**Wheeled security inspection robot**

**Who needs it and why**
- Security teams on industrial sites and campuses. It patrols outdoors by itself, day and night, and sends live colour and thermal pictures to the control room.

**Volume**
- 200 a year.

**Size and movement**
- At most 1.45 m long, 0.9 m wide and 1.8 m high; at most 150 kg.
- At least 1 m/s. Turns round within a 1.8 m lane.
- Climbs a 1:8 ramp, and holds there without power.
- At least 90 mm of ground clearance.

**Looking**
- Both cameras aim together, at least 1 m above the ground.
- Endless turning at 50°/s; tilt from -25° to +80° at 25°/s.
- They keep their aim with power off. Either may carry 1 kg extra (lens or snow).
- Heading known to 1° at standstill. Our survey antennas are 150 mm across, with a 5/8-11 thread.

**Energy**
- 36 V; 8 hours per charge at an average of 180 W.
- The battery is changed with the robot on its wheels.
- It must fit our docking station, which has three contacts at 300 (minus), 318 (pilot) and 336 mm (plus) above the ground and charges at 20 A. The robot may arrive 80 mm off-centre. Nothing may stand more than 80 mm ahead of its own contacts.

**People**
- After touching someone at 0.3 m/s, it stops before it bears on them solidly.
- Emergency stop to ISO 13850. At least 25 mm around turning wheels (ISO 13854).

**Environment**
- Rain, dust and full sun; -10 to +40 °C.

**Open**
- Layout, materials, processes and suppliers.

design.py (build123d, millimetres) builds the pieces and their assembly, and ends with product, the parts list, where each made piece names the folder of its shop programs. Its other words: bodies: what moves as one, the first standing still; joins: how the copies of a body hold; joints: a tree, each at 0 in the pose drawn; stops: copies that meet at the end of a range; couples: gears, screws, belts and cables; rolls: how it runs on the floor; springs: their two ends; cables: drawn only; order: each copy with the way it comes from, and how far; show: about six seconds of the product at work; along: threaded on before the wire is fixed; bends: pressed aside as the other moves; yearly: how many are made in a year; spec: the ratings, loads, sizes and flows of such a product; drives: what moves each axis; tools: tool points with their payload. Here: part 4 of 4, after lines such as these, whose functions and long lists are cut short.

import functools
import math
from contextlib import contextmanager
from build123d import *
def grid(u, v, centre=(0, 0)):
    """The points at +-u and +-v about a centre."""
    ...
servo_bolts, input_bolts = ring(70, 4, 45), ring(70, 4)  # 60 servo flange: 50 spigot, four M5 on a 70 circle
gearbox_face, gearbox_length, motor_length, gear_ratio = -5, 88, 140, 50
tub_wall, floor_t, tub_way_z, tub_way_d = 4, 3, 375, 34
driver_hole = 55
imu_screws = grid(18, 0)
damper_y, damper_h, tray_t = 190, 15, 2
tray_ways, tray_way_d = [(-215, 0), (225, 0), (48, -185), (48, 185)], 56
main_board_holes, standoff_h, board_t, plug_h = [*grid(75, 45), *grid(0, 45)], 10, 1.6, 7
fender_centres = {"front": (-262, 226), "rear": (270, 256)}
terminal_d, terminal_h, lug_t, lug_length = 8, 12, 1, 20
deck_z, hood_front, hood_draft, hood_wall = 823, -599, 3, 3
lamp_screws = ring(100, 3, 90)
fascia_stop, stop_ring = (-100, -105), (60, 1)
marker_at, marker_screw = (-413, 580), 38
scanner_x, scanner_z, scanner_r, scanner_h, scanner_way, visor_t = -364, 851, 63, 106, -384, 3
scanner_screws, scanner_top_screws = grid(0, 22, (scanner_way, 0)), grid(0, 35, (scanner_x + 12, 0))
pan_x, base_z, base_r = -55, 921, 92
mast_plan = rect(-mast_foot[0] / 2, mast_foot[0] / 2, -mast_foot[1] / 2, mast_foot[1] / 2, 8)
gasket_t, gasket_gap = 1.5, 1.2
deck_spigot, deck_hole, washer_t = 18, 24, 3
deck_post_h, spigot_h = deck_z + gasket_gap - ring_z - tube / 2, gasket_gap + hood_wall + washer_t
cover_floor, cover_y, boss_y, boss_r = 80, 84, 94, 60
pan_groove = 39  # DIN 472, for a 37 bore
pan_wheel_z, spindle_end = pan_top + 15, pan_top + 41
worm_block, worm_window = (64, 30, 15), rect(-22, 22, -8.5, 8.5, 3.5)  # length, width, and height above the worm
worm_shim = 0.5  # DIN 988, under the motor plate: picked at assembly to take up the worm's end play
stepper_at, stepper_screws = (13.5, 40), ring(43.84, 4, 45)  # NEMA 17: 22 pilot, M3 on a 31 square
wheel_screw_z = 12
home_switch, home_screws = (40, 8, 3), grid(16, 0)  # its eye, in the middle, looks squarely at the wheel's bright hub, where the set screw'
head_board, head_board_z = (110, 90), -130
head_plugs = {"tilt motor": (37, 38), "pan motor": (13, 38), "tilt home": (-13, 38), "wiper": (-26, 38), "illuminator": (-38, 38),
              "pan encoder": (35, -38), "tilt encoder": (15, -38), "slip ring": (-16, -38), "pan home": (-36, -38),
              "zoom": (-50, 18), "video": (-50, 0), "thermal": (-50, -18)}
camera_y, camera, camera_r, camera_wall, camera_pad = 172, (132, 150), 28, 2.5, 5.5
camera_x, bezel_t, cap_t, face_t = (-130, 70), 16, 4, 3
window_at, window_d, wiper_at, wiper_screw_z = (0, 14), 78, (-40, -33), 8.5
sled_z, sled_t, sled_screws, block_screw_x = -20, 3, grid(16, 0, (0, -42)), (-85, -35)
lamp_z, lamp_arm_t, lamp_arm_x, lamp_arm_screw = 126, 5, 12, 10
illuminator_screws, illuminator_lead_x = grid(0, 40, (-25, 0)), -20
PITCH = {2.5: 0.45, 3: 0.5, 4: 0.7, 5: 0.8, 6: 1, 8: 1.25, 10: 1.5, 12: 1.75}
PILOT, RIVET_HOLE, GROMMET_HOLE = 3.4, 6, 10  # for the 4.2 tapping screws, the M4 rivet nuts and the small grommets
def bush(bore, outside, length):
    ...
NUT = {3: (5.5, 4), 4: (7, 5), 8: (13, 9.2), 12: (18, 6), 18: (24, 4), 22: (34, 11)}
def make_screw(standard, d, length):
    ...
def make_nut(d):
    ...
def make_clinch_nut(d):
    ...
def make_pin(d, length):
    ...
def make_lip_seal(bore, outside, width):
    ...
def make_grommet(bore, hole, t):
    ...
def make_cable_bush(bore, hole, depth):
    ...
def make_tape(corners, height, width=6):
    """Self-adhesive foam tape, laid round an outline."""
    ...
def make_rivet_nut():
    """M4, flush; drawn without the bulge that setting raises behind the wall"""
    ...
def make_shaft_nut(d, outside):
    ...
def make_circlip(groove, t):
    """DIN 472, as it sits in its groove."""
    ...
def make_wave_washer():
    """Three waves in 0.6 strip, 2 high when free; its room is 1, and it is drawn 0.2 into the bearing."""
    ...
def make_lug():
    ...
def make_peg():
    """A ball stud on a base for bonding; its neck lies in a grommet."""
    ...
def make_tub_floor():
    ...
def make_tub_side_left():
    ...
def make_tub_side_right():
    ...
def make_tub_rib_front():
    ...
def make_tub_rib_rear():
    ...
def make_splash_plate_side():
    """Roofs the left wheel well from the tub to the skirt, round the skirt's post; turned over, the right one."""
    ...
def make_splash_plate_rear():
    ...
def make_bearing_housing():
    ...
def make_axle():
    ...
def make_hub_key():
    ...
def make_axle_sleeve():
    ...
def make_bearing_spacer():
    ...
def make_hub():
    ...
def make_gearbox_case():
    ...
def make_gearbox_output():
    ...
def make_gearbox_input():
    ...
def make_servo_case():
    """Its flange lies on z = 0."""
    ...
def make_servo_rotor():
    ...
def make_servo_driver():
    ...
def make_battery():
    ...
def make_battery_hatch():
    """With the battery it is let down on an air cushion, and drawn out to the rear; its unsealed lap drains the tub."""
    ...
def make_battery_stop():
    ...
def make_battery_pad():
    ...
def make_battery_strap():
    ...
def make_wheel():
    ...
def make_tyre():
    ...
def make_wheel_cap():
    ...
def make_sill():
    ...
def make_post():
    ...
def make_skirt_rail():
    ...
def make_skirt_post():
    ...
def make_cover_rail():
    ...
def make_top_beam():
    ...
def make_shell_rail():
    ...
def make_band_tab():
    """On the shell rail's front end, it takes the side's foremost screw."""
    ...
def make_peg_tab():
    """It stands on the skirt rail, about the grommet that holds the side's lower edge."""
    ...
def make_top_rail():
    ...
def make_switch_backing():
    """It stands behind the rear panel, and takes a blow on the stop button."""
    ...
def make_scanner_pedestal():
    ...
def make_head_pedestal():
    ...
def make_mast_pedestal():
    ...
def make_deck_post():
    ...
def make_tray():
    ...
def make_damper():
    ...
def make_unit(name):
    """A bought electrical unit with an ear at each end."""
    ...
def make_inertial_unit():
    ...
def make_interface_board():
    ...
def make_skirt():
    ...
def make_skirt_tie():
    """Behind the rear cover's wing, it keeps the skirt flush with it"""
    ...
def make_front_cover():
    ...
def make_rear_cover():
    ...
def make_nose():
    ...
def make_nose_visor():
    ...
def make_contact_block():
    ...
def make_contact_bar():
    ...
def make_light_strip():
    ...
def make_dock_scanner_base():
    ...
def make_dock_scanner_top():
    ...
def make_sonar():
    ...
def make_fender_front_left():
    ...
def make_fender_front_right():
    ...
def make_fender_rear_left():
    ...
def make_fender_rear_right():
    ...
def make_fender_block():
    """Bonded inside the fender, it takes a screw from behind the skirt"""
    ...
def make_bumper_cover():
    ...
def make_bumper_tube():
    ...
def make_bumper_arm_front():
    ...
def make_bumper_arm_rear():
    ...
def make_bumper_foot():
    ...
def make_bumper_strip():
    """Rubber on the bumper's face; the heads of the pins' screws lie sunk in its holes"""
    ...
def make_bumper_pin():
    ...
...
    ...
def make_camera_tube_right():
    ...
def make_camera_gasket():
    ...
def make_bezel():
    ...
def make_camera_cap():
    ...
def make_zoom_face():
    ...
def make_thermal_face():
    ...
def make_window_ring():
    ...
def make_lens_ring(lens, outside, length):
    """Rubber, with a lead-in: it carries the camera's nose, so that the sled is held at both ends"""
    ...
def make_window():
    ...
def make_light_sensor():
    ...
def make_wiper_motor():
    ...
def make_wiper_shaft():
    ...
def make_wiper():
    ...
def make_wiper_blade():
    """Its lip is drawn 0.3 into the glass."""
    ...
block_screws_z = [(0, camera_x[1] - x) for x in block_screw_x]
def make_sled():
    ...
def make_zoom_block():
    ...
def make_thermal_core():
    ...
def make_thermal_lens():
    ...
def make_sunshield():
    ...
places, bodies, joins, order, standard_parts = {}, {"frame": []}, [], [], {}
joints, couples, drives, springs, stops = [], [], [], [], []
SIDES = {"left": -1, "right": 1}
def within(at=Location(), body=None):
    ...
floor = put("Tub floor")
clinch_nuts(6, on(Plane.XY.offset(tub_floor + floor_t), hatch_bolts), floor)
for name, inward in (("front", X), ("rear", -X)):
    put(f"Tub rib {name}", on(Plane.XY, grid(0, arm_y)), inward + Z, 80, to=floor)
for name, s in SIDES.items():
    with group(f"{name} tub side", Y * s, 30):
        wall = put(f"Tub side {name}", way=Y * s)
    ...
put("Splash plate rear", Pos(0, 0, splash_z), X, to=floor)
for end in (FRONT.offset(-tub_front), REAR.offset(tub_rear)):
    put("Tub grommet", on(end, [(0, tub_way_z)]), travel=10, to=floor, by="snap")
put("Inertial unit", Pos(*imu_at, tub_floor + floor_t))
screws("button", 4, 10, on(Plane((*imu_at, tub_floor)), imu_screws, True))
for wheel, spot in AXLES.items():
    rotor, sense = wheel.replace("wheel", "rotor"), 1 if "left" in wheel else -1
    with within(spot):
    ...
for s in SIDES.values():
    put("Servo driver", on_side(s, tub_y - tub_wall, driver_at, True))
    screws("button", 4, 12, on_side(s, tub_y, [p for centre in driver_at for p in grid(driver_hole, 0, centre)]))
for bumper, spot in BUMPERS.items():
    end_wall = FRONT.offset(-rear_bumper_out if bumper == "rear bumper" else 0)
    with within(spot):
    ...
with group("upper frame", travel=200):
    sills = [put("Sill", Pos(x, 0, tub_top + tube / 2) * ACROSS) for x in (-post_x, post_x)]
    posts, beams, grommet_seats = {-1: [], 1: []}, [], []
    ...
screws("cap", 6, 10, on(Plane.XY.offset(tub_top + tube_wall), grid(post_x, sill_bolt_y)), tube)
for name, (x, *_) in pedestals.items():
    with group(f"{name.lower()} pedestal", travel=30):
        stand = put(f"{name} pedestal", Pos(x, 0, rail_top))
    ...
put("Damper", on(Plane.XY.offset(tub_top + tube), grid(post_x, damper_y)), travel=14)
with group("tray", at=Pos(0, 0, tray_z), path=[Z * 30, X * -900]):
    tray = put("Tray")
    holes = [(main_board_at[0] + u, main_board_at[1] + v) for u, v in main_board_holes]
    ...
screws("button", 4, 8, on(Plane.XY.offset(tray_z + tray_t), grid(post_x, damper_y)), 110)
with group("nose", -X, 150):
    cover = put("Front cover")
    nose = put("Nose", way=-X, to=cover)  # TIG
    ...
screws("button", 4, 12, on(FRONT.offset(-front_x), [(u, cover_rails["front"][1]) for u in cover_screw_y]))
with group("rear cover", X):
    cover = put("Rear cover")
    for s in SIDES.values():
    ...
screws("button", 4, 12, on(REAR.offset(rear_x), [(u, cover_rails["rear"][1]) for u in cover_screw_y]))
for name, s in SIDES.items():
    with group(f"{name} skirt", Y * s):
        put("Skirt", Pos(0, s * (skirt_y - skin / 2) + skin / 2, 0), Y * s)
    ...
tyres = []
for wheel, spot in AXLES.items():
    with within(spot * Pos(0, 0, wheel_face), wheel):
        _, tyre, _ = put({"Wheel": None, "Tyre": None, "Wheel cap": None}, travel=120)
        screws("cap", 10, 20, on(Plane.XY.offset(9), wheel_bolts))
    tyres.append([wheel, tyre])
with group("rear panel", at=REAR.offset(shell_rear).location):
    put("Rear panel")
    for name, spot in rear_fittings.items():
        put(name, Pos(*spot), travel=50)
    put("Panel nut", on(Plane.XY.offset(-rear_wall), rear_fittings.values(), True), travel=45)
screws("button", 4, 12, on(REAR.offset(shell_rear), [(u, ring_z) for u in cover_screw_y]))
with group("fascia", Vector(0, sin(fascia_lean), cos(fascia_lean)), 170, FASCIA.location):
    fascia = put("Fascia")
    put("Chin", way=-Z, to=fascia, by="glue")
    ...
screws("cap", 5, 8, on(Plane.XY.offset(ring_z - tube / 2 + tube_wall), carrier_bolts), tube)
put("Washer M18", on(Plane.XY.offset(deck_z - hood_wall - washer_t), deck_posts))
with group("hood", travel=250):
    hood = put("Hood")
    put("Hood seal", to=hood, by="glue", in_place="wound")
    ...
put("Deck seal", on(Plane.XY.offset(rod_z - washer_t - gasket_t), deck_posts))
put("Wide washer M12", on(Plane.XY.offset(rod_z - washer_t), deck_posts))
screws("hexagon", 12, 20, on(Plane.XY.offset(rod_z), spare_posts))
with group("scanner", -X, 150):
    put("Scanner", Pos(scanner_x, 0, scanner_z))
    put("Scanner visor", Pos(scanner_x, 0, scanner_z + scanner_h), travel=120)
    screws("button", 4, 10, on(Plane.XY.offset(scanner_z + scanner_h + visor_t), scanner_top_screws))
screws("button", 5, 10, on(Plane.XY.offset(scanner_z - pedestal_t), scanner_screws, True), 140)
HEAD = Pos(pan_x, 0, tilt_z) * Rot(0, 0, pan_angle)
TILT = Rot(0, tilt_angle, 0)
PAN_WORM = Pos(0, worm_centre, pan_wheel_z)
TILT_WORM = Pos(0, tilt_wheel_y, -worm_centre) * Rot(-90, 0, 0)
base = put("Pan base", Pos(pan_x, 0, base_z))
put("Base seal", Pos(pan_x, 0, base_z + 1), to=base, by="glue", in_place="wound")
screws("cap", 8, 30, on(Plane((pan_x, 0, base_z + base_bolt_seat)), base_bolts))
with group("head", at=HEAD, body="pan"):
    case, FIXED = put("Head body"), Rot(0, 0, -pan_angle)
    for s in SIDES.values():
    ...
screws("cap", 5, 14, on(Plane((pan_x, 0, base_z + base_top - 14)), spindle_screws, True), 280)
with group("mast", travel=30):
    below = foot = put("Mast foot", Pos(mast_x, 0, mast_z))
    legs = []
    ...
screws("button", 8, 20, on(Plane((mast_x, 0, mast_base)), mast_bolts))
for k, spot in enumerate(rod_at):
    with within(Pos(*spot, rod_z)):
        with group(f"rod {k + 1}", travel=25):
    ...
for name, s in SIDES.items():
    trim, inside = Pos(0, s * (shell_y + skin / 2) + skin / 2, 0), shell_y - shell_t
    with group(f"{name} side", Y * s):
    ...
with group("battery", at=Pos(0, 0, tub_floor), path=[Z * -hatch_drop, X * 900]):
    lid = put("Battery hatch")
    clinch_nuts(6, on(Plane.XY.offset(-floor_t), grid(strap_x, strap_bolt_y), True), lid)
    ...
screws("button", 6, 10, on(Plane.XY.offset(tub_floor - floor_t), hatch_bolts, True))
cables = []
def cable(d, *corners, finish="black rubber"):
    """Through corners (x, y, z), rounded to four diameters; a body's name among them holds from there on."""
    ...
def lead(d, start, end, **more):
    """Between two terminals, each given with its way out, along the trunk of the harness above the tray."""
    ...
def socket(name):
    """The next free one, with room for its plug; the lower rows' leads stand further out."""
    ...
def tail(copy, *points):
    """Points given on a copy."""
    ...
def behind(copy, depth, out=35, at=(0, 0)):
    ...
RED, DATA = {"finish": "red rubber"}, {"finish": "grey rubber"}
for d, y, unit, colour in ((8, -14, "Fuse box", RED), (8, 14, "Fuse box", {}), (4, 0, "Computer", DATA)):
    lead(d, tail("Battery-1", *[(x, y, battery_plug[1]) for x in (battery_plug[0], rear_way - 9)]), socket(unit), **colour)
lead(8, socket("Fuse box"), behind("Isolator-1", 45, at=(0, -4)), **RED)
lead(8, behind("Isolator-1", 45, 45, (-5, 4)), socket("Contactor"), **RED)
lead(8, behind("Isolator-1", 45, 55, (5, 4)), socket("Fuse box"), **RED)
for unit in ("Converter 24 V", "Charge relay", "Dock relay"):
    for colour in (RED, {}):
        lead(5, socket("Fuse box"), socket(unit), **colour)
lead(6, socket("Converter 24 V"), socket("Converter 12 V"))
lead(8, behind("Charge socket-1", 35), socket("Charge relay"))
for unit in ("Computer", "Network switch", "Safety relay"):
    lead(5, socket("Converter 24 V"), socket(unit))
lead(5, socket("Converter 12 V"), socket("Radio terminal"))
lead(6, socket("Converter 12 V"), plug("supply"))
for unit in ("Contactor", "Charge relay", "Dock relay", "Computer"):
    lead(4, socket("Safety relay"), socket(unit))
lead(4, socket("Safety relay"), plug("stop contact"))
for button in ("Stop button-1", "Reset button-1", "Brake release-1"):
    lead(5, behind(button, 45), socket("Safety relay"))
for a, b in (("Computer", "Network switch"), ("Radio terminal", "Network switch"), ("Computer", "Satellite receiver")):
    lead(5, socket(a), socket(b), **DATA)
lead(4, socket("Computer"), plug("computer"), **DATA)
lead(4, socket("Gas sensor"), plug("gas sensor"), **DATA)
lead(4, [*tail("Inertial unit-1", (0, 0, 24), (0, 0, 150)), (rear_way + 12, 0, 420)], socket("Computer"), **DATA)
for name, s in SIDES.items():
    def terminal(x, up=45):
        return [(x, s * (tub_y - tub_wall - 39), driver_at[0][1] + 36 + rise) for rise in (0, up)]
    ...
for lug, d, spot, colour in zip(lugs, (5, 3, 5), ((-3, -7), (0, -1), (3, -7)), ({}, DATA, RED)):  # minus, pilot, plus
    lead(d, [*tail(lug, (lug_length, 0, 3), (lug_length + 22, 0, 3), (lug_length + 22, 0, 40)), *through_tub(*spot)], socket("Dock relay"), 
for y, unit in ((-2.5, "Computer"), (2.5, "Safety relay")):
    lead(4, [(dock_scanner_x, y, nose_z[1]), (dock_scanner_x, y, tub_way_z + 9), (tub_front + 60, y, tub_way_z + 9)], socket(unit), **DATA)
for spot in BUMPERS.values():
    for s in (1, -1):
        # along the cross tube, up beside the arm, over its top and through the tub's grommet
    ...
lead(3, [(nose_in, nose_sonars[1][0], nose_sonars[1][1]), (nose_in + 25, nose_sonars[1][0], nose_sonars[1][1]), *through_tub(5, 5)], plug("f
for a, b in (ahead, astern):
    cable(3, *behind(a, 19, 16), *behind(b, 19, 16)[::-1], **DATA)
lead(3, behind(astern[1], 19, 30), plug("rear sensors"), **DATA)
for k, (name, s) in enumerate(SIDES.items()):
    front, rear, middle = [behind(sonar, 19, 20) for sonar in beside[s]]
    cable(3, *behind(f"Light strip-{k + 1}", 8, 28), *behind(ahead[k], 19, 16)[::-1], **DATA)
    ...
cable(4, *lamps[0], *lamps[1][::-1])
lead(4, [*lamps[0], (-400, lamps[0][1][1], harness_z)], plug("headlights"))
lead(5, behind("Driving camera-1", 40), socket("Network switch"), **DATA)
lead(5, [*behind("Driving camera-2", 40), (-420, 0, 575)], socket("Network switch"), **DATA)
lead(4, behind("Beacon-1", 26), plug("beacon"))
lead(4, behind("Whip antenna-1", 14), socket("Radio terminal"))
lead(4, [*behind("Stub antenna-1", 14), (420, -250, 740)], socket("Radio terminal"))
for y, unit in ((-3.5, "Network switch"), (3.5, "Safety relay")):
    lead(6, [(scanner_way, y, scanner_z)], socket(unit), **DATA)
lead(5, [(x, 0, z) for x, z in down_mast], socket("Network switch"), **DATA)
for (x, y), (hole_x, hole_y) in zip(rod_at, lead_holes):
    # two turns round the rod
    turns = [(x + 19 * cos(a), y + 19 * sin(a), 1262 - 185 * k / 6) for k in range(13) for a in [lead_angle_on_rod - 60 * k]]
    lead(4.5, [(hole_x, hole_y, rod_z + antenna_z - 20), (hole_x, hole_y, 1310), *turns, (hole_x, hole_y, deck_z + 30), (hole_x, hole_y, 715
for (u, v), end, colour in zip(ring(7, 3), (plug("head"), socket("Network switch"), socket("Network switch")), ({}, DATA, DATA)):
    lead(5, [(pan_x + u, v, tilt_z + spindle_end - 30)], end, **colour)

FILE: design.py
with within(HEAD, "pan"):
    def head_plug(name, out=14):
        u, v = head_plugs[name]
        return [(-u, board_boss + board_t + plug_h + rise - cover_floor, head_board_z + v) for rise in (0, out)]

    def on_drive(at, *points):
        return [tuple((at * Pos(*p)).position) for p in points]

    def on_tilt(*points):
        return ["tilt", *on_drive(TILT, *points)]

    for x, name in ((-2, "slip ring"), (2, "video")):
        cable(3.5, (x, 0, spindle_end + 9), (x, 0, spindle_end + 24), (6 * x, -42, spindle_end + 24), *head_plug(name, 22)[::-1])
    for axis, at, x in (("pan", PAN_WORM, -52), ("tilt", TILT_WORM, -56)):
        for name, offset_y in (("motor", -6), ("encoder", 6)):
            ends = on_drive(at, *[(u, stepper_at[0] + offset_y, stepper_at[1]) for u in (block_end - 64, x)])
            cable(3, *ends, *head_plug(f"{axis} {name}", 20)[::-1])
    home_lead = (-(worm_block[1] + home_switch[2]) / 2, wheel_screw_z)
    cable(2, *on_drive(PAN_WORM, (home_switch[0] / 2, *home_lead), (45, *home_lead)), *head_plug("pan home")[::-1])
    cable(2, *on_drive(TILT_WORM, (home_switch[0] / 2, *home_lead), (60, *home_lead)), (60, -50, -85), *head_plug("tilt home")[::-1])
    # four leads loop over the tilt shaft, and run inside it
    rear = camera_x[1]
    ways = {"zoom": (-1.7, -1.7, [(-3, -141, -1.7), (38, -141, 14), (38, -camera_y, 14), (rear - 80, -camera_y, 14)]),
            "wiper": (-1.7, 1.7, [(-3, -141, 1.7), (-3, -141, wiper_at[1]), (-60, -camera_y - wiper_at[0], wiper_at[1]), (rear - 175, -camera_y - wiper_at[0], wiper_at[1])]),
            "thermal": (1.7, 1.7, [(-3, 141, 1.7), (38, 141, 14), (38, camera_y, 14), (rear - 90, camera_y, 14)]),
            "illuminator": (1.7, -1.7, [(0.3, 0, -1.7), (0, 0, 55), (illuminator_lead_x, 0, 95), (illuminator_lead_x, 0, lamp_z)])}
    for k, (name, (offset_y, z, inside)) in enumerate(ways.items()):
        y = shaft_way_y + offset_y
        loop = [*head_plug(name, 24), (-58, -34 + 3 * k, -85), (-58, y + 6, -70), (-40, y, 40 + 3 * k), (40, y, 40 + 3 * k)]
        cable(3, *loop, *on_tilt((40, y, z), (inside[0][0], y, z), *inside), **DATA)
with within(body="tilt"):
    cable(3, *behind("Light sensor-1", 12, 15), *tail("Zoom block-1", (-42, -44, 120), (-42, 0, 120), (-27, 0, 120)))
lead(5, behind("Stop button-2", 45, 60), socket("Safety relay"))


def copies(name, piece):
    return [spot * piece for spot in places[name]]


if __name__ == "__main__":
    assembly = Compound(children=[
        *copies("Tub floor", make_tub_floor()),  # Tub floor
        *copies("Clinch nut M6", make_clinch_nut(6)),  # Clinch nut M6
        *copies("Tub rib front", make_tub_rib_front()),  # Tub rib front
        *copies("Tub rib rear", make_tub_rib_rear()),  # Tub rib rear
        *copies("Tub side left", make_tub_side_left()),  # Tub side left
        *copies("Splash plate side", make_splash_plate_side()),  # Splash plate side
        *copies("Tub side right", make_tub_side_right()),  # Tub side right
        *copies("Splash plate rear", make_splash_plate_rear()),  # Splash plate rear
        *copies("Tub grommet", make_grommet(26, tub_way_d, floor_t)),  # Tub grommet
        *copies("Bearing housing", make_bearing_housing()),  # Bearing housing
        *copies("Axle", make_axle()),  # Axle
        *copies("Bearing 6205 inner ring", bush(25, 33.6, 15)),  # Bearing 6205 inner ring
        *copies("Bearing 6205 outer ring", bush(34.0, 52, 15)),  # Bearing 6205 outer ring
        *copies("Axle sleeve", make_axle_sleeve()),  # Axle sleeve
        *copies("Bearing spacer", make_bearing_spacer()),  # Bearing spacer
        *copies("Circlip 52", make_circlip(55, 2)),  # Circlip 52
        *copies("Lip seal 32x52", make_lip_seal(32, 52, 7)),  # Lip seal 32x52
        *copies("Gearbox case", make_gearbox_case()),  # Gearbox case
        *copies("Gearbox output", make_gearbox_output()),  # Gearbox output
        *copies("Gearbox input", make_gearbox_input()),  # Gearbox input
        *copies("Cap screw M5x16", make_screw("ISO4762", 5, 16)),  # Cap screw M5x16
        *copies("Servo case", make_servo_case()),  # Servo case
        *copies("Servo rotor", make_servo_rotor()),  # Servo rotor
        *copies("Cap screw M6x20", make_screw("ISO4762", 6, 20)),  # Cap screw M6x20
        *copies("Hub key", make_hub_key()),  # Hub key
        *copies("Hub", make_hub()),  # Hub
        *copies("Axle nut", make_shaft_nut(20, 32)),  # Axle nut
        *copies("Servo driver", make_servo_driver()),  # Servo driver
        *copies("Button screw M4x12", make_screw("ISO7380", 4, 12)),  # Button screw M4x12
        *copies("Inertial unit", make_inertial_unit()),  # Inertial unit
        *copies("Button screw M4x10", make_screw("ISO7380", 4, 10)),  # Button screw M4x10
        *copies("Bumper tube", make_bumper_tube()),  # Bumper tube
        *copies("Bumper arm front", make_bumper_arm_front()),  # Bumper arm front
        *copies("Bumper arm rear", make_bumper_arm_rear()),  # Bumper arm rear
        *copies("Bumper foot", make_bumper_foot()),  # Bumper foot
        *copies("Bumper switch", make_bumper_switch()),  # Bumper switch
        *copies("Button screw M4x20", make_screw("ISO7380", 4, 20)),  # Button screw M4x20
        *copies("Switch nut", make_nut(12)),  # Switch nut
        *copies("Bumper spring", make_bumper_spring()),  # Bumper spring
        *copies("Bumper pin", make_bumper_pin()),  # Bumper pin
        *copies("Lock nut M8", make_nut(8)),  # Lock nut M8
        *copies("Bumper cover", make_bumper_cover()),  # Bumper cover
        *copies("Bumper strip", make_bumper_strip()),  # Bumper strip
        *copies("Button screw M6x12", make_screw("ISO7380", 6, 12)),  # Button screw M6x12
        *copies("Cap screw M8x20", make_screw("ISO4762", 8, 20)),  # Cap screw M8x20
        *copies("Wide washer M8", bush(8.4, 24, 2)),  # Wide washer M8
        *copies("Sill", make_sill()),  # Sill
        *copies("Post", make_post()),  # Post
        *copies("Top beam", make_top_beam()),  # Top beam
        *copies("Skirt rail", make_skirt_rail()),  # Skirt rail
        *copies("Skirt post", make_skirt_post()),  # Skirt post
        *copies("Shell rail", make_shell_rail()),  # Shell rail
        *copies("Band tab", make_band_tab()),  # Band tab
        *copies("Peg tab", make_peg_tab()),  # Peg tab
        *copies("Top rail", make_top_rail()),  # Top rail
        *copies("Cover rail", make_cover_rail()),  # Cover rail
        *copies("Switch backing", make_switch_backing()),  # Switch backing
        *copies("Deck post", make_deck_post()),  # Deck post
        *copies("Rivet nut", make_rivet_nut()),  # Rivet nut
        *copies("Cap screw M6x10", make_screw("ISO4762", 6, 10)),  # Cap screw M6x10
        *copies("Cap screw M6x12", make_screw("ISO4762", 6, 12)),  # Cap screw M6x12
        *copies("Scanner pedestal", make_scanner_pedestal()),  # Scanner pedestal
        *copies("Head pedestal", make_head_pedestal()),  # Head pedestal
        *copies("Mast pedestal", make_mast_pedestal()),  # Mast pedestal
        *copies("Clinch nut M8", make_clinch_nut(8)),  # Clinch nut M8
        *copies("Damper", make_damper()),  # Damper
        *copies("Tray", make_tray()),  # Tray
        *copies("Standoff", bush(3, 4.2, 10)),  # Standoff
        *copies("Tray grommet", make_grommet(48, tray_way_d, tray_t)),  # Tray grommet
        *copies("Computer", make_unit("Computer")),  # Computer
        *copies("Network switch", make_unit("Network switch")),  # Network switch
        *copies("Radio terminal", make_unit("Radio terminal")),  # Radio terminal
        *copies("Satellite receiver", make_unit("Satellite receiver")),  # Satellite receiver
        *copies("Converter 24 V", make_unit("Converter 24 V")),  # Converter 24 V
        *copies("Converter 12 V", make_unit("Converter 12 V")),  # Converter 12 V
        *copies("Contactor", make_unit("Contactor")),  # Contactor
        *copies("Fuse box", make_unit("Fuse box")),  # Fuse box
        *copies("Safety relay", make_unit("Safety relay")),  # Safety relay
        *copies("Gas sensor", make_unit("Gas sensor")),  # Gas sensor
        *copies("Charge relay", make_unit("Charge relay")),  # Charge relay
        *copies("Dock relay", make_unit("Dock relay")),  # Dock relay
        *copies("Button screw M4x8", make_screw("ISO7380", 4, 8)),  # Button screw M4x8
        *copies("Interface board", make_interface_board()),  # Interface board
        *copies("Button screw M3x8", make_screw("ISO7380", 3, 8)),  # Button screw M3x8
        *copies("Front cover", make_front_cover()),  # Front cover
        *copies("Nose", make_nose()),  # Nose
        *copies("Nose visor", make_nose_visor()),  # Nose visor
        *copies("Contact block", make_contact_block()),  # Contact block
        *copies("Contact bar", make_contact_bar()),  # Contact bar
        *copies("Terminal spacer", bush(4.3, terminal_d, terminal_h)),  # Terminal spacer
        *copies("Lug", make_lug()),  # Lug
        *copies("Spring washer M4", bush(4.3, 9, 0.5)),  # Spring washer M4
        *copies("Button screw M4x16", make_screw("ISO7380", 4, 16)),  # Button screw M4x16
        *copies("Tapping screw 4.2x9.5", make_screw("TAPPING", 4.2, 9.5)),  # Tapping screw 4.2x9.5
        *copies("Light strip", make_light_strip()),  # Light strip
        *copies("Sonar", make_sonar()),  # Sonar
        *copies("Corner sonar", make_sonar()),  # Corner sonar
        *copies("Sonar nut", make_nut(18)),  # Sonar nut
        *copies("Dock scanner base", make_dock_scanner_base()),  # Dock scanner base
        *copies("Dock scanner top", make_dock_scanner_top()),  # Dock scanner top
        *copies("Rear cover", make_rear_cover()),  # Rear cover
        *copies("Skirt tie", make_skirt_tie()),  # Skirt tie
        *copies("Skirt", make_skirt()),  # Skirt
        *copies("Fender front left", make_fender_front_left()),  # Fender front left
        *copies("Fender block", make_fender_block()),  # Fender block
        *copies("Tapping screw 4.2x13", make_screw("TAPPING", 4.2, 13)),  # Tapping screw 4.2x13
        *copies("Fender rear left", make_fender_rear_left()),  # Fender rear left
        *copies("Fender front right", make_fender_front_right()),  # Fender front right
        *copies("Fender rear right", make_fender_rear_right()),  # Fender rear right
        *copies("Wheel", make_wheel()),  # Wheel
        *copies("Tyre", make_tyre()),  # Tyre
        *copies("Wheel cap", make_wheel_cap()),  # Wheel cap
        *copies("Cap screw M10x20", make_screw("ISO4762", 10, 20)),  # Cap screw M10x20
        *copies("Rear panel", make_rear_panel()),  # Rear panel
        *copies("Stop button", make_stop_button()),  # Stop button
        *copies("Reset button", make_reset_button()),  # Reset button
        *copies("Brake release", make_brake_release()),  # Brake release
        *copies("Isolator", make_isolator()),  # Isolator
        *copies("Driving camera", make_driving_camera()),  # Driving camera
        *copies("Charge socket", make_charge_socket()),  # Charge socket
        *copies("Panel nut", make_nut(22)),  # Panel nut
        *copies("Fascia", make_fascia()),  # Fascia
        *copies("Chin", make_chin()),  # Chin
        *copies("Stop ring", bush(22.5, *stop_ring)),  # Stop ring
        *copies("Stop spacer", make_stop_spacer()),  # Stop spacer
        *copies("Headlight", make_headlight()),  # Headlight
        *copies("Lamp carrier", make_lamp_carrier()),  # Lamp carrier
        *copies("Clinch nut M5", make_clinch_nut(5)),  # Clinch nut M5
        *copies("Cap screw M5x8", make_screw("ISO4762", 5, 8)),  # Cap screw M5x8
        *copies("Hood", make_hood()),  # Hood
        *copies("Hood seal", make_hood_seal()),  # Hood seal
        *copies("Washer M18", bush(19, 34, washer_t)),  # Washer M18
        *copies("Deck seal", bush(19, 36, gasket_t)),  # Deck seal
        *copies("Wide washer M12", bush(13, 37, washer_t)),  # Wide washer M12
        *copies("Scanner dam", make_tape(hood_ways[0], 6)),  # Scanner dam
        *copies("Pedestal dam", make_tape(pedestal_way, 6)),  # Pedestal dam
        *copies("Turret", make_turret()),  # Turret
        *copies("Scanner seal", make_tape(turret_ways[0], 5)),  # Scanner seal
        *copies("Lock nut M4", make_nut(4)),  # Lock nut M4
        *copies("Beacon", make_beacon()),  # Beacon
        *copies("Grommet", make_grommet(5, GROMMET_HOLE, hood_wall)),  # Grommet
        *copies("Whip antenna", make_whip()),  # Whip antenna
        *copies("Stub antenna", make_stub()),  # Stub antenna
        *copies("Hexagon screw M12x20", make_screw("ISO4017", 12, 20)),  # Hexagon screw M12x20
        *copies("Scanner", make_scanner()),  # Scanner
        *copies("Scanner visor", make_scanner_visor()),  # Scanner visor
        *copies("Button screw M5x10", make_screw("ISO7380", 5, 10)),  # Button screw M5x10
        *copies("Head body", make_head_body()),  # Head body
        *copies("Lip seal 28x37", make_lip_seal(28, 37, 4)),  # Lip seal 28x37
        *copies("Dowel", make_pin(4, 12)),  # Dowel
        *copies("Pan cartridge", make_pan_cartridge()),  # Pan cartridge
        *copies("Bearing 6805 inner ring", bush(25, 28.8, 7)),  # Bearing 6805 inner ring
        *copies("Bearing 6805 outer ring", bush(29.2, 37, 7)),  # Bearing 6805 outer ring
        *copies("Pan spacer", make_pan_spacer()),  # Pan spacer
        *copies("Pan sleeve", make_pan_sleeve()),  # Pan sleeve
        *copies("Circlip 37", make_circlip(pan_groove, 1.5)),  # Circlip 37
        *copies("Pan spindle", make_pan_spindle()),  # Pan spindle
        *copies("Countersunk screw M5x12", make_screw("ISO10642", 5, 12)),  # Countersunk screw M5x12
        *copies("Worm wheel", make_worm_wheel()),  # Worm wheel
        *copies("Set screw M5x8", make_screw("ISO4026", 5, 8)),  # Set screw M5x8
        *copies("Spindle nut", make_shaft_nut(25, 38)),  # Spindle nut
        *copies("Slip ring", make_slip_ring()),  # Slip ring
        *copies("Worm housing", make_worm_housing()),  # Worm housing
        *copies("Pan worm housing", make_pan_worm_housing()),  # Pan worm housing
        *copies("Bearing 6900 inner ring", bush(10, 13.8, 6)),  # Bearing 6900 inner ring
        *copies("Bearing 6900 outer ring", bush(14.2, 22, 6)),  # Bearing 6900 outer ring
        *copies("Worm", make_worm()),  # Worm
        *copies("Worm shim", bush(16, 21.9, worm_shim)),  # Worm shim
        *copies("Motor plate", make_motor_plate()),  # Motor plate
        *copies("Stepper case", make_stepper_case()),  # Stepper case
        *copies("Stepper rotor", make_stepper_rotor()),  # Stepper rotor
        *copies("Button screw M3x6", make_screw("ISO7380", 3, 6)),  # Button screw M3x6
        *copies("Worm pulley", make_pulley(pulley_r[0], 8)),  # Worm pulley
        *copies("Set screw M3x6", make_screw("ISO4026", 3, 6)),  # Set screw M3x6
        *copies("Motor pulley", make_pulley(pulley_r[1], 5)),  # Motor pulley
        *copies("Set screw M3x4", make_screw("ISO4026", 3, 4)),  # Set screw M3x4
        *copies("Belt", make_belt()),  # Belt
        *copies("Home switch", make_home_switch()),  # Home switch
        *copies("Cap screw M2.5x8", make_screw("ISO4762", 2.5, 8)),  # Cap screw M2.5x8
        *copies("Button screw M5x20", make_screw("ISO7380", 5, 20)),  # Button screw M5x20
        *copies("Pan base", make_pan_base()),  # Pan base
        *copies("Base seal", bush(2 * base_r + 0.1, 2 * base_r + 6, 12)),  # Base seal
        *copies("Cap screw M8x30", make_screw("ISO4762", 8, 30)),  # Cap screw M8x30
        *copies("Cap screw M5x14", make_screw("ISO4762", 5, 14)),  # Cap screw M5x14
        *copies("Head gasket", make_head_gasket()),  # Head gasket
        *copies("Head cover left", make_head_cover_left()),  # Head cover left
        *copies("Lip seal 25x32", make_lip_seal(25, 32, 4)),  # Lip seal 25x32
        *copies("Tilt shaft", make_tilt_shaft()),  # Tilt shaft
        *copies("Tilt spacer", make_tilt_spacer()),  # Tilt spacer
        *copies("Cap screw M5x20", make_screw("ISO4762", 5, 20)),  # Cap screw M5x20
        *copies("Head board", make_head_board()),  # Head board
        *copies("Gap pad", make_gap_pad()),  # Gap pad
        *copies("Cap screw M4x16", make_screw("ISO4762", 4, 16)),  # Cap screw M4x16
        *copies("Shaft bush", make_cable_bush(8, shaft_way_d, 5)),  # Shaft bush
        *copies("Head cover right", make_head_cover_right()),  # Head cover right
        *copies("Wave washer", make_wave_washer()),  # Wave washer
        *copies("Lamp arm", make_lamp_arm()),  # Lamp arm
        *copies("Illuminator", make_illuminator()),  # Illuminator
        *copies("Button screw M5x12", make_screw("ISO7380", 5, 12)),  # Button screw M5x12
        *copies("Arm bush", make_cable_bush(3, lamp_way_d, 5)),  # Arm bush
        *copies("Camera tube left", make_camera_tube_left()),  # Camera tube left
        *copies("Camera flange", make_camera_flange()),  # Camera flange
        *copies("Cap screw M4x12", make_screw("ISO4762", 4, 12)),  # Cap screw M4x12
        *copies("Camera gasket", make_camera_gasket()),  # Camera gasket
        *copies("Bezel", make_bezel()),  # Bezel
        *copies("Zoom face", make_zoom_face()),  # Zoom face
        *copies("Window ring", make_window_ring()),  # Window ring
        *copies("Window", make_window()),  # Window
        *copies("Lens ring", make_lens_ring(58, 66.9, 8)),  # Lens ring
        *copies("Light sensor", make_light_sensor()),  # Light sensor
        *copies("Wiper motor", make_wiper_motor()),  # Wiper motor
        *copies("Wiper shaft", make_wiper_shaft()),  # Wiper shaft
        *copies("Wiper", make_wiper()),  # Wiper
        *copies("Wiper blade", make_wiper_blade()),  # Wiper blade
        *copies("Sled", make_sled()),  # Sled
        *copies("Clinch nut M4", make_clinch_nut(4)),  # Clinch nut M4
        *copies("Zoom block", make_zoom_block()),  # Zoom block
        *copies("Camera cap", make_camera_cap()),  # Camera cap
        *copies("Sunshield", make_sunshield()),  # Sunshield
        *copies("Camera tube right", make_camera_tube_right()),  # Camera tube right
        *copies("Thermal face", make_thermal_face()),  # Thermal face
        *copies("Lens seal", make_lens_ring(61, 72, 6)),  # Lens seal
        *copies("Thermal core", make_thermal_core()),  # Thermal core
        *copies("Thermal lens", make_thermal_lens()),  # Thermal lens
        *copies("Mast foot", make_mast_foot()),  # Mast foot
        *copies("Mast post", make_mast_post()),  # Mast post
        *copies("Mast arm", make_mast_arm()),  # Mast arm
        *copies("Mast tip", make_mast_tip()),  # Mast tip
        *copies("Mast seal", make_tape(mast_plan, 8)),  # Mast seal
        *copies("Lidar seat", make_lidar_seat()),  # Lidar seat
        *copies("Lidar dowel", make_pin(4, 24)),  # Lidar dowel
        *copies("Lidar", make_lidar()),  # Lidar
        *copies("Cap screw M6x25", make_screw("ISO4762", 6, 25)),  # Cap screw M6x25
        *copies("Mast pad", make_mast_pad()),  # Mast pad
        *copies("Mast skin left", make_mast_skin_left()),  # Mast skin left
        *copies("Mast skin right", make_mast_skin_right()),  # Mast skin right
        *copies("Button screw M8x20", make_screw("ISO7380", 8, 20)),  # Button screw M8x20
        *copies("Rod", make_rod()),  # Rod
        *copies("Rod foot", make_rod_foot()),  # Rod foot
        *copies("Rod head", make_rod_head()),  # Rod head
        *copies("Antenna base", make_antenna_base()),  # Antenna base
        *copies("Antenna radome", make_antenna_radome()),  # Antenna radome
        *copies("Side shell left", make_side_shell_left()),  # Side shell left
        *copies("Fan stud", make_pin(3, 22)),  # Fan stud
        *copies("Fan", make_fan()),  # Fan
        *copies("Fan baffle", make_fan_baffle()),  # Fan baffle
        *copies("Filter mat", make_filter_mat()),  # Filter mat
        *copies("Side peg", make_peg()),  # Side peg
        *copies("Lock nut M3", make_nut(3)),  # Lock nut M3
        *copies("Side panel", make_side_panel()),  # Side panel
        *copies("Vent grille", make_vent_grille()),  # Vent grille
        *copies("Marker", make_marker()),  # Marker
        *copies("Side band", make_side_band()),  # Side band
        *copies("Side shell right", make_side_shell_right()),  # Side shell right
        *copies("Battery hatch", make_battery_hatch()),  # Battery hatch
        *copies("Battery stop", make_battery_stop()),  # Battery stop
        *copies("Battery", make_battery()),  # Battery
        *copies("Battery strap", make_battery_strap()),  # Battery strap
        *copies("Battery pad", make_battery_pad()),  # Battery pad
        *copies("Button screw M6x10", make_screw("ISO7380", 6, 10)),  # Button screw M6x10
    ])


def made(folder, material, finish, **more):
    return {"folder": folder, "material": material, "finish": finish, **more}


def bought(name, finish, grams, *threads, **more):
    return {"bought": name, "finish": finish, "grams": grams, **({"threads": [t for each in threads for t in each]} if threads else {}), **more}


def female(d, points, z0, z1, pitch=None):
    return [{"male": False, "d": d, "pitch": pitch or PITCH[d], "from": [*p, z0], "to": [*p, z1]} for p in points]


def male(d, z0, z1, pitch=None):
    return [{"male": True, "d": d, "pitch": pitch or PITCH[d], "from": [0, 0, z0], "to": [0, 0, z1]}]


SHEET, BAR, EXTRUDED, STEEL, STAINLESS = "aluminium 5052-H32", "aluminium 6061-T6", "aluminium 6063-T6", "mild steel S235", "stainless steel 304"
BLACK, YELLOW, PALE, ALLOY = "#26262b paint", "#f5b80f paint", "#e2e0d6 paint", "aluminium"
MADE = {  # material, finish
    (SHEET, BLACK): ["Tub floor", "Tub side left", "Tub side right", "Splash plate side", "Splash plate rear", "Tub rib front", "Tub rib rear", "Battery hatch", "Battery stop",
                     "Skirt", "Skirt tie", "Front cover", "Rear cover", "Nose", "Nose visor", "Side band", "Zoom face", "Thermal face"],
    (SHEET, ALLOY): ["Battery strap", "Switch backing", "Tray", "Scanner pedestal", "Head pedestal", "Mast pedestal", "Lamp carrier", "Motor plate", "Sled",
                     "Band tab", "Peg tab", "Fan baffle"],
    (SHEET, YELLOW): ["Side shell left", "Side shell right", "Side panel", "Mast foot"],
    (SHEET, PALE): ["Lamp arm", "Sunshield", "Camera cap"],
    (SHEET, "#c9c09a paint"): ["Scanner visor"],
    (EXTRUDED, ALLOY): ["Sill", "Post", "Skirt rail", "Skirt post", "Cover rail", "Top beam", "Shell rail", "Top rail", "Mast post", "Mast arm", "Mast tip", "Stop spacer"],
    (EXTRUDED, PALE): ["Camera tube left", "Camera tube right"],
    (BAR, "#202022 anodised aluminium"): ["Bearing housing", "Hub"],
    (BAR, ALLOY): ["Bearing spacer", "Deck post", "Lidar seat", "Pan cartridge", "Pan spacer", "Pan sleeve", "Worm housing", "Pan worm housing", "Tilt spacer", "Camera flange", "Window ring"],
    (BAR, PALE): ["Pan base", "Head body", "Head cover left", "Head cover right", "Bezel"],
    ("alloy steel 42CrMo4", "steel"): ["Axle", "Worm"],
    (STAINLESS, "stainless steel"): ["Axle sleeve", "Rod", "Rod foot", "Rod head"],
    ("stainless steel 303", "stainless steel"): ["Bumper pin", "Pan spindle", "Tilt shaft"],
    (STEEL, "#1d2230 paint"): ["Bumper cover", "Bumper tube", "Bumper arm front", "Bumper arm rear", "Bumper foot"],
    (STAINLESS, "steel"): ["Bumper spring"],
    ("phosphor bronze", "bronze"): ["Worm wheel"],
    ("brass C360", "brass"): ["Contact bar"],
    ("acetal (POM)", "white plastic"): ["Contact block"],
    ("ABS", YELLOW): ["Hood", "Chin", "Rear panel", "Mast skin left", "Mast skin right"],
    ("ABS", BLACK): ["Fascia", "Turret", *[f"Fender {end} {name}" for end in fender_centres for name in SIDES]],
    ("ASA", "black plastic"): ["Vent grille"],
    ("ABS", "black plastic"): ["Fender block"],
    ("ABS", "grey plastic"): ["Mast pad"],
    ("rubber EPDM", "black rubber"): ["Head gasket", "Camera gasket"],
    ("FR4", "green"): ["Interface board", "Head board"],
}
GEARBOX, SERVO = "planetary gearbox, size 60, two stages, 50:1, 44 N m rated, 70 peak", "brushless servo motor 60 mm, 36 V 400 W, 3000 rpm, with 24 V brake and 2500-line encoder"
STEPPER, WHEEL = "stepper motor NEMA 17, 0.44 N m, 2 A, 2.2 mH, with encoder", "10-inch alloy wheel with centre cap and 3.00-10 tubeless tyre"
DOCK, GNSS, THERMAL = "2D laser scanner 5 m with field output, 5 V 2.5 W", "satellite survey antenna, 150 mm, TNC", "thermal camera core 640 x 512 with 25 mm lens, 12 V 3 W"
WIPER, WIPER_ARM = "sealed gear motor 16 mm, 12 V 1 W, 30 rpm, with end switches", "wiper arm with blade, 85 mm"
M22, UNC = male(22, 0, -18, 1.5), 25.4 / 11
UNITS = {"Computer": ("fanless computer 24 V 45 W", 1800), "Network switch": ("Ethernet switch, 8 ports with 24 V feed, 24 V 5 W", 300), "Radio terminal": ("5G terminal 12 V 10 W", 400),
         "Satellite receiver": ("two-antenna satellite receiver, USB, 5 V 3 W", 200), "Converter 24 V": ("DC converter 36 V to 24 V 8 A", 350), "Converter 12 V": ("DC converter 36 V to 12 V 8 A", 350),
         "Contactor": ("DC contactor 48 V 100 A, coil 24 V", 400), "Fuse box": ("fuse box 58 V with minus bar, and 63 A, two 30 A and 15 A fuses", 250),
         "Safety relay": ("programmable safety relay 24 V, 12 inputs and 8 outputs", 350), "Gas sensor": ("smoke and gas sensor 12 V 1 W", 100),
         **{name: ("charge relay 48 V 40 A with pilot input and auxiliary contact", 200) for name in ("Charge relay", "Dock relay")}}
pieces = {name: made(name.lower().replace(" ", "_"), *kind) for kind, names in MADE.items() for name in names}
pieces["Deck post"]["threads"] = female(12, [(0, 0)], deck_post_h, deck_post_h - 21)
pieces["Rod foot"]["threads"] = male(12, -3, -18)
pieces |= {name: {"bought": size} for name, size in standard_parts.items()}
pieces |= {f"Bearing {size} {part} ring": {"bought": f"BEARING {size}"} for size in (6205, 6805, 6900) for part in ("inner", "outer")}
pieces |= {f"Clinch nut M{d}": {"bought": f"CLINCH M{d}"} for d in (4, 5, 6)}
pieces |= {name: bought(label, "dark grey paint", grams) for name, (label, grams) in UNITS.items()}
pieces |= {
    "Switch nut": {"bought": "ISO4035 M12x1"},
    "Spring washer M4": {"bought": "DIN137 M4"},
    "Lidar dowel": {"bought": "ISO2338 4x24"},
    "Washer M18": bought("washer ISO 7089, 19 x 34 x 3", "stainless steel", 15),
    "Wide washer M8": bought("wide washer ISO 7093, 8.4 x 24 x 2", "zinc steel", 6),
    "Wide washer M12": bought("wide washer ISO 7093, 13 x 37 x 3", "stainless steel", 22),
    "Deck seal": bought("rubber washer 19 x 36 x 1.5", "black rubber", 1, material="rubber EPDM"),
    "Wave washer": bought("wave spring washer 30 x 36.4 x 0.6 for a 6805 bearing, three waves, 2 high, 150 N at 1", "blackened steel", 1.6, flexible=True, material="spring steel"),
    "Worm shim": bought("shim ring DIN 988 16 x 22 x 0.5, thickness picked at assembly", "steel", 0.7, material="spring steel"),
    "Terminal spacer": bought("brass spacer 4.3 x 8 x 12", "brass", 4, material="brass C360"),
    "Lug": bought("ring terminal M4, 4 mm2, tinned copper", "nickel", 2, material="copper"),
    "Side peg": bought("ball stud with base for bonding, for a 5 grommet", "black plastic", 3, material="PA6"),
    "Filter mat": bought("washable filter mat G3, open-cell, 122 x 68 x 25", "black rubber", 5, material="foam"),

    "Gap pad": bought("self-adhesive thermal gap pad 42 x 18 x 7, 3 W/mK", "grey rubber", 15, material="silicone"),
    "Hood seal": bought("self-adhesive closed-cell foam strip 8 x 8", "black rubber", 35, material="foam"),
    "Standoff": {"bought": "STANDOFF M3x10"},
    "Fan stud": {"bought": "STUD M3x22"},
    "Dowel": {"bought": "ISO2338 4x12"},
    "Clinch nut M8": bought("self-clinching nut M8", "zinc steel", 4, female(8, [(0, 0)], 5.5, -0.9)),
    "Panel nut": bought("panel nut M22 x 1.5", "black plastic", 6, female(22, [(0, 0)], 0, NUT[22][1], 1.5)),
    "Axle nut": bought("locknut KMK 4, M20 x 1, with locking screw", "steel", 30, female(20, [(0, 0)], 0, 9, 1)),
    "Spindle nut": bought("locknut KMK 5, M25 x 1.5, with locking screw", "steel", 35, female(25, [(0, 0)], 0, 9, 1.5)),
    "Rivet nut": bought("blind rivet nut M4, flush head", "stainless steel", 1, female(4, [(0, 0)], -4.5, -10.5)),
    "Hub key": bought("parallel key DIN 6885 A 8 x 7 x 25", "steel", 10),
    "Circlip 52": bought("circlip DIN 472 52 x 2", "blackened steel", 9, flexible=True, material="spring steel"),
    "Circlip 37": bought("circlip DIN 472 37 x 1.5", "blackened steel", 4, flexible=True, material="spring steel"),
    "Lip seal 32x52": bought("lip seal 32 x 52 x 7", "black rubber", 14, material="rubber NBR"),
    "Lip seal 28x37": bought("lip seal 28 x 37 x 4", "black rubber", 4, material="rubber NBR"),
    "Lip seal 25x32": bought("lip seal 25 x 32 x 4", "black rubber", 3, material="rubber NBR"),
    "Grommet": bought("cable grommet 5 x 10", "black rubber", 1, material="rubber EPDM"),
    "Tub grommet": bought("cable grommet 26 x 34", "black rubber", 4, material="rubber EPDM"),
    "Gearbox case": bought(GEARBOX, ALLOY, 650, female(5, input_bolts, gearbox_face - gearbox_length, gearbox_face - gearbox_length + 12)),
    "Gearbox output": bought(GEARBOX, "steel", 320),
    "Gearbox input": bought(GEARBOX, "steel", 130),
    "Servo case": bought(SERVO, "black paint", 1350),
    "Servo rotor": bought(SERVO, "steel", 350),
    "Servo driver": bought("servo driver 24 to 48 V, 15 A, 30 A peak, CAN, with 24 V logic supply, safe speed and direction inputs and brake output", "dark grey paint", 350, female(4, grid(driver_hole, 0), 0, 10)),
    "Battery": bought("lithium iron phosphate battery 36 V 50 Ah with protection board, 100 W heater, thermistor and CAN gauge", "#2c4f8c paint", 18000),
    "Inertial unit": bought("inertial unit, USB, 5 V 1 W", "red paint", 60, female(4, imu_screws, 0, 9)),
    "Damper": bought("rubber mount 18 x 15, M4", "black rubber", 10, male(4, 0, -10), female(4, [(0, 0)], damper_h, damper_h - 7)),
    "Wheel": bought(WHEEL, "polished aluminium", 1700),
    "Tyre": bought(WHEEL, "black rubber", 2200, material="rubber NR"),
    "Wheel cap": bought(WHEEL, "chrome", 15),
    "Bumper switch": bought("flat inductive switch, 4 mm range, 24 V, normally closed", "black plastic", 25),
    "Bumper strip": bought("self-adhesive rubber strip 30 x 6", "black rubber", 160, material="rubber EPDM"),
    "Light strip": bought("infrared docking sensor 12 V 0.5 W", "#d8d6c8 plastic", 30),
    "Dock scanner base": bought(DOCK, "white plastic", 100, female(3, grid(0, 20), 0, 8)),
    "Dock scanner top": bought(DOCK, "black plastic", 60),
    "Sonar": bought("ultrasonic sensor M18, 12 V", "black plastic", 12, male(18, 0, -16, 1)),
    "Corner sonar": bought("ultrasonic parking sensor, plain 18 mm barrel, 12 V", "black plastic", 12),
    "Sonar nut": bought("sensor nut M18 x 1", "black plastic", 2, female(18, [(0, 0)], 0, NUT[18][1], 1)),
    "Fan": bought("fan 50 x 15, 12 V 1.5 W", "black plastic", 25),
    "Marker": bought("LED side marker 12 V 1 W", "#f07818 plastic", 60, female(4, grid(marker_screw, 0), 0, 9)),
    "Headlight": bought("LED headlight with ring, 12 V 10 W", "#e8ecec plastic", 250, female(4, lamp_screws, 0, 10)),
    "Driving camera": bought("network camera 1080p, 24 V 2 W", "chrome", 90, M22),
    "Stop button": bought("emergency stop button 22 mm, two NC contacts", "red plastic", 60, M22),
    "Stop ring": bought("yellow ring 22.5 x 60 x 1 for an emergency stop button", "#f5b80f plastic", 3),
    "Reset button": bought("push button 22 mm, one NO contact", "#2c5fb0 plastic", 40, M22),
    "Brake release": bought("key switch 22 mm, two contacts", "chrome", 60, M22),
    "Isolator": bought("battery isolator switch 48 V 100 A", "red plastic", 120, M22),
    "Charge socket": bought("charging socket 48 V 20 A with cap", "black plastic", 50, M22),
    "Beacon": bought("LED beacon 12 V 2 W", "#e01820 plastic", 90, M22),
    "Whip antenna": bought("whip antenna 660 mm", "steel", 70, male(12, 0, -14, 1)),
    "Stub antenna": bought("5G stub antenna", "black plastic", 25, male(12, 0, -14, 1)),
    "Scanner": bought("outdoor laser scanner 190 degrees with field outputs, 24 V 10 W", "#15121c plastic", 1100, female(5, [(x - scanner_x, y) for x, y in scanner_screws], 0, 10),
                      female(4, [(x - scanner_x, y) for x, y in scanner_top_screws], scanner_h, scanner_h - 9)),
    "Lidar": bought("16-line lidar 24 V 8 W", "#14408c plastic", 830, female(6, [(0, 0)], 0, 12)),
    "Antenna base": bought(GNSS, "dark grey paint", 300, female(15.875, [(0, 0)], 0, 19, UNC)),
    "Antenna radome": bought(GNSS, "white plastic", 100),
    "Slip ring": bought("capsule slip ring, 18 ways, 2 A, with two Ethernet channels", "black plastic", 25),
    "Stepper case": bought(STEPPER, "black paint", 330, female(3, stepper_screws, 0, -6)),
    "Stepper rotor": bought(STEPPER, "steel", 70),
    "Worm pulley": bought("GT2 pulley, 40 teeth, bore 8", ALLOY, 15, [{"male": False, "d": 3, "pitch": 0.5, "from": [10, 0, 3], "to": [4, 0, 3]}]),
    "Motor pulley": bought("GT2 pulley, 16 teeth, bore 5", ALLOY, 4, [{"male": False, "d": 3, "pitch": 0.5, "from": [6.8, 0, 3], "to": [2.5, 0, 3]}]),
    "Belt": bought("GT2 toothed belt 142 x 6", "black rubber", 2, material="rubber CR"),
    "Home switch": bought("reflective optical switch 5 V, range 0.5 to 3 mm", "black plastic", 2),
    "Illuminator": bought("infrared laser illuminator 12 V 8 W", PALE, 550, female(5, illuminator_screws, 0, 10)),
    "Zoom block": bought("30x zoom camera block 1080p, 12 V 5 W", "black paint", 350, [{"male": False, "d": 4, "pitch": 0.7, "from": [0, sled_z, z], "to": [0, sled_z + 7, z]} for _, z in block_screws_z]),
    "Thermal core": bought(THERMAL, "black paint", 280, [{"male": False, "d": 4, "pitch": 0.7, "from": [0, sled_z, z], "to": [0, sled_z + 7, z]} for _, z in block_screws_z]),
    "Thermal lens": bought(THERMAL, "#9aa4ac paint", 10),
    "Window": bought("glass window 70 x 3", "clear", 29, material="glass"),
    "Light sensor": bought("light sensor 5 V", "white plastic", 2),
    "Wiper motor": bought(WIPER, "steel", 30, male(8, 0, face_t, 0.75)),
    "Wiper shaft": bought(WIPER, "steel", 3),
    "Wiper": bought(WIPER_ARM, "stainless steel", 7, [{"male": False, "d": 3, "pitch": 0.5, "from": [-7, 0, wiper_screw_z], "to": [-1.5, 0, wiper_screw_z]}]),
    "Wiper blade": bought(WIPER_ARM, "black rubber", 1, material="rubber EPDM"),
    "Battery pad": bought("self-adhesive rubber strip 30 x 3", "black rubber", 36, material="rubber EPDM"),
    "Tray grommet": bought("cable grommet 48 x 56", "black rubber", 6, material="rubber EPDM"),
    "Shaft bush": bought("slit cable bush 8 x 12.5", "black rubber", 1, material="rubber EPDM"),
    "Arm bush": bought("slit sealing cable bush 3 x 8", "black rubber", 1, material="rubber EPDM"),
    "Lens ring": bought("rubber ring 56.6 x 67 x 8", "black rubber", 9, material="rubber EPDM"),
    "Lens seal": bought("rubber ring 59.6 x 72 x 6", "black rubber", 8, material="rubber EPDM"),
}
pieces |= {name: bought(f"self-adhesive closed-cell foam tape {size}", "black rubber", 3, material="foam")
           for name, size in {"Scanner dam": "6 x 6", "Pedestal dam": "6 x 6", "Scanner seal": "6 x 5", "Mast seal": "8 x 6", "Base seal": "12 x 3"}.items()}

product = {
    "name": "Wheeled security inspection robot",
    "yearly": 200,
    "pieces": pieces,
    "bodies": bodies,
    "joins": joins,
    "joints": sorted(joints, key=lambda joint: ("frame", "pan", "tilt").index(joint["on"])),
    "couples": couples,
    "drives": drives,
    "stops": stops,
    "springs": springs,
    "bends": [["Wiper blade-1", "Window-1"], ["Wiper blade-1", "Window ring-1"]],
    "cables": cables,
    "rolls": {"along": [-1, 0, 0], "wheels": tyres},  # it also turns on the spot, one side against the other
    "tools": [{"on": "Camera tube left-1", "at": camera_point, "payload_kg": 1}],  # it carries only its cameras; this allows for a heavier lens, or snow
    "order": order,
    "show": [{"move": {"roll": 700, "pan": -30, "tilt": -11}, "seconds": 2},
             {"move": {"pan": 70, "tilt": 55}, "seconds": 1.8},
             {"move": {"wiper": 80}, "seconds": 0.5},
             {"move": {"wiper": 0, "pan": -120, "tilt": -35}, "seconds": 2.4},
             {"move": {"roll": 0, "pan": 0, "tilt": 0}, "seconds": 2}],
    "spec": {"grams": 115000, "size": [1334, 794, 1632], "volts": 36, "watts": 180, "run_hours": 8},
}
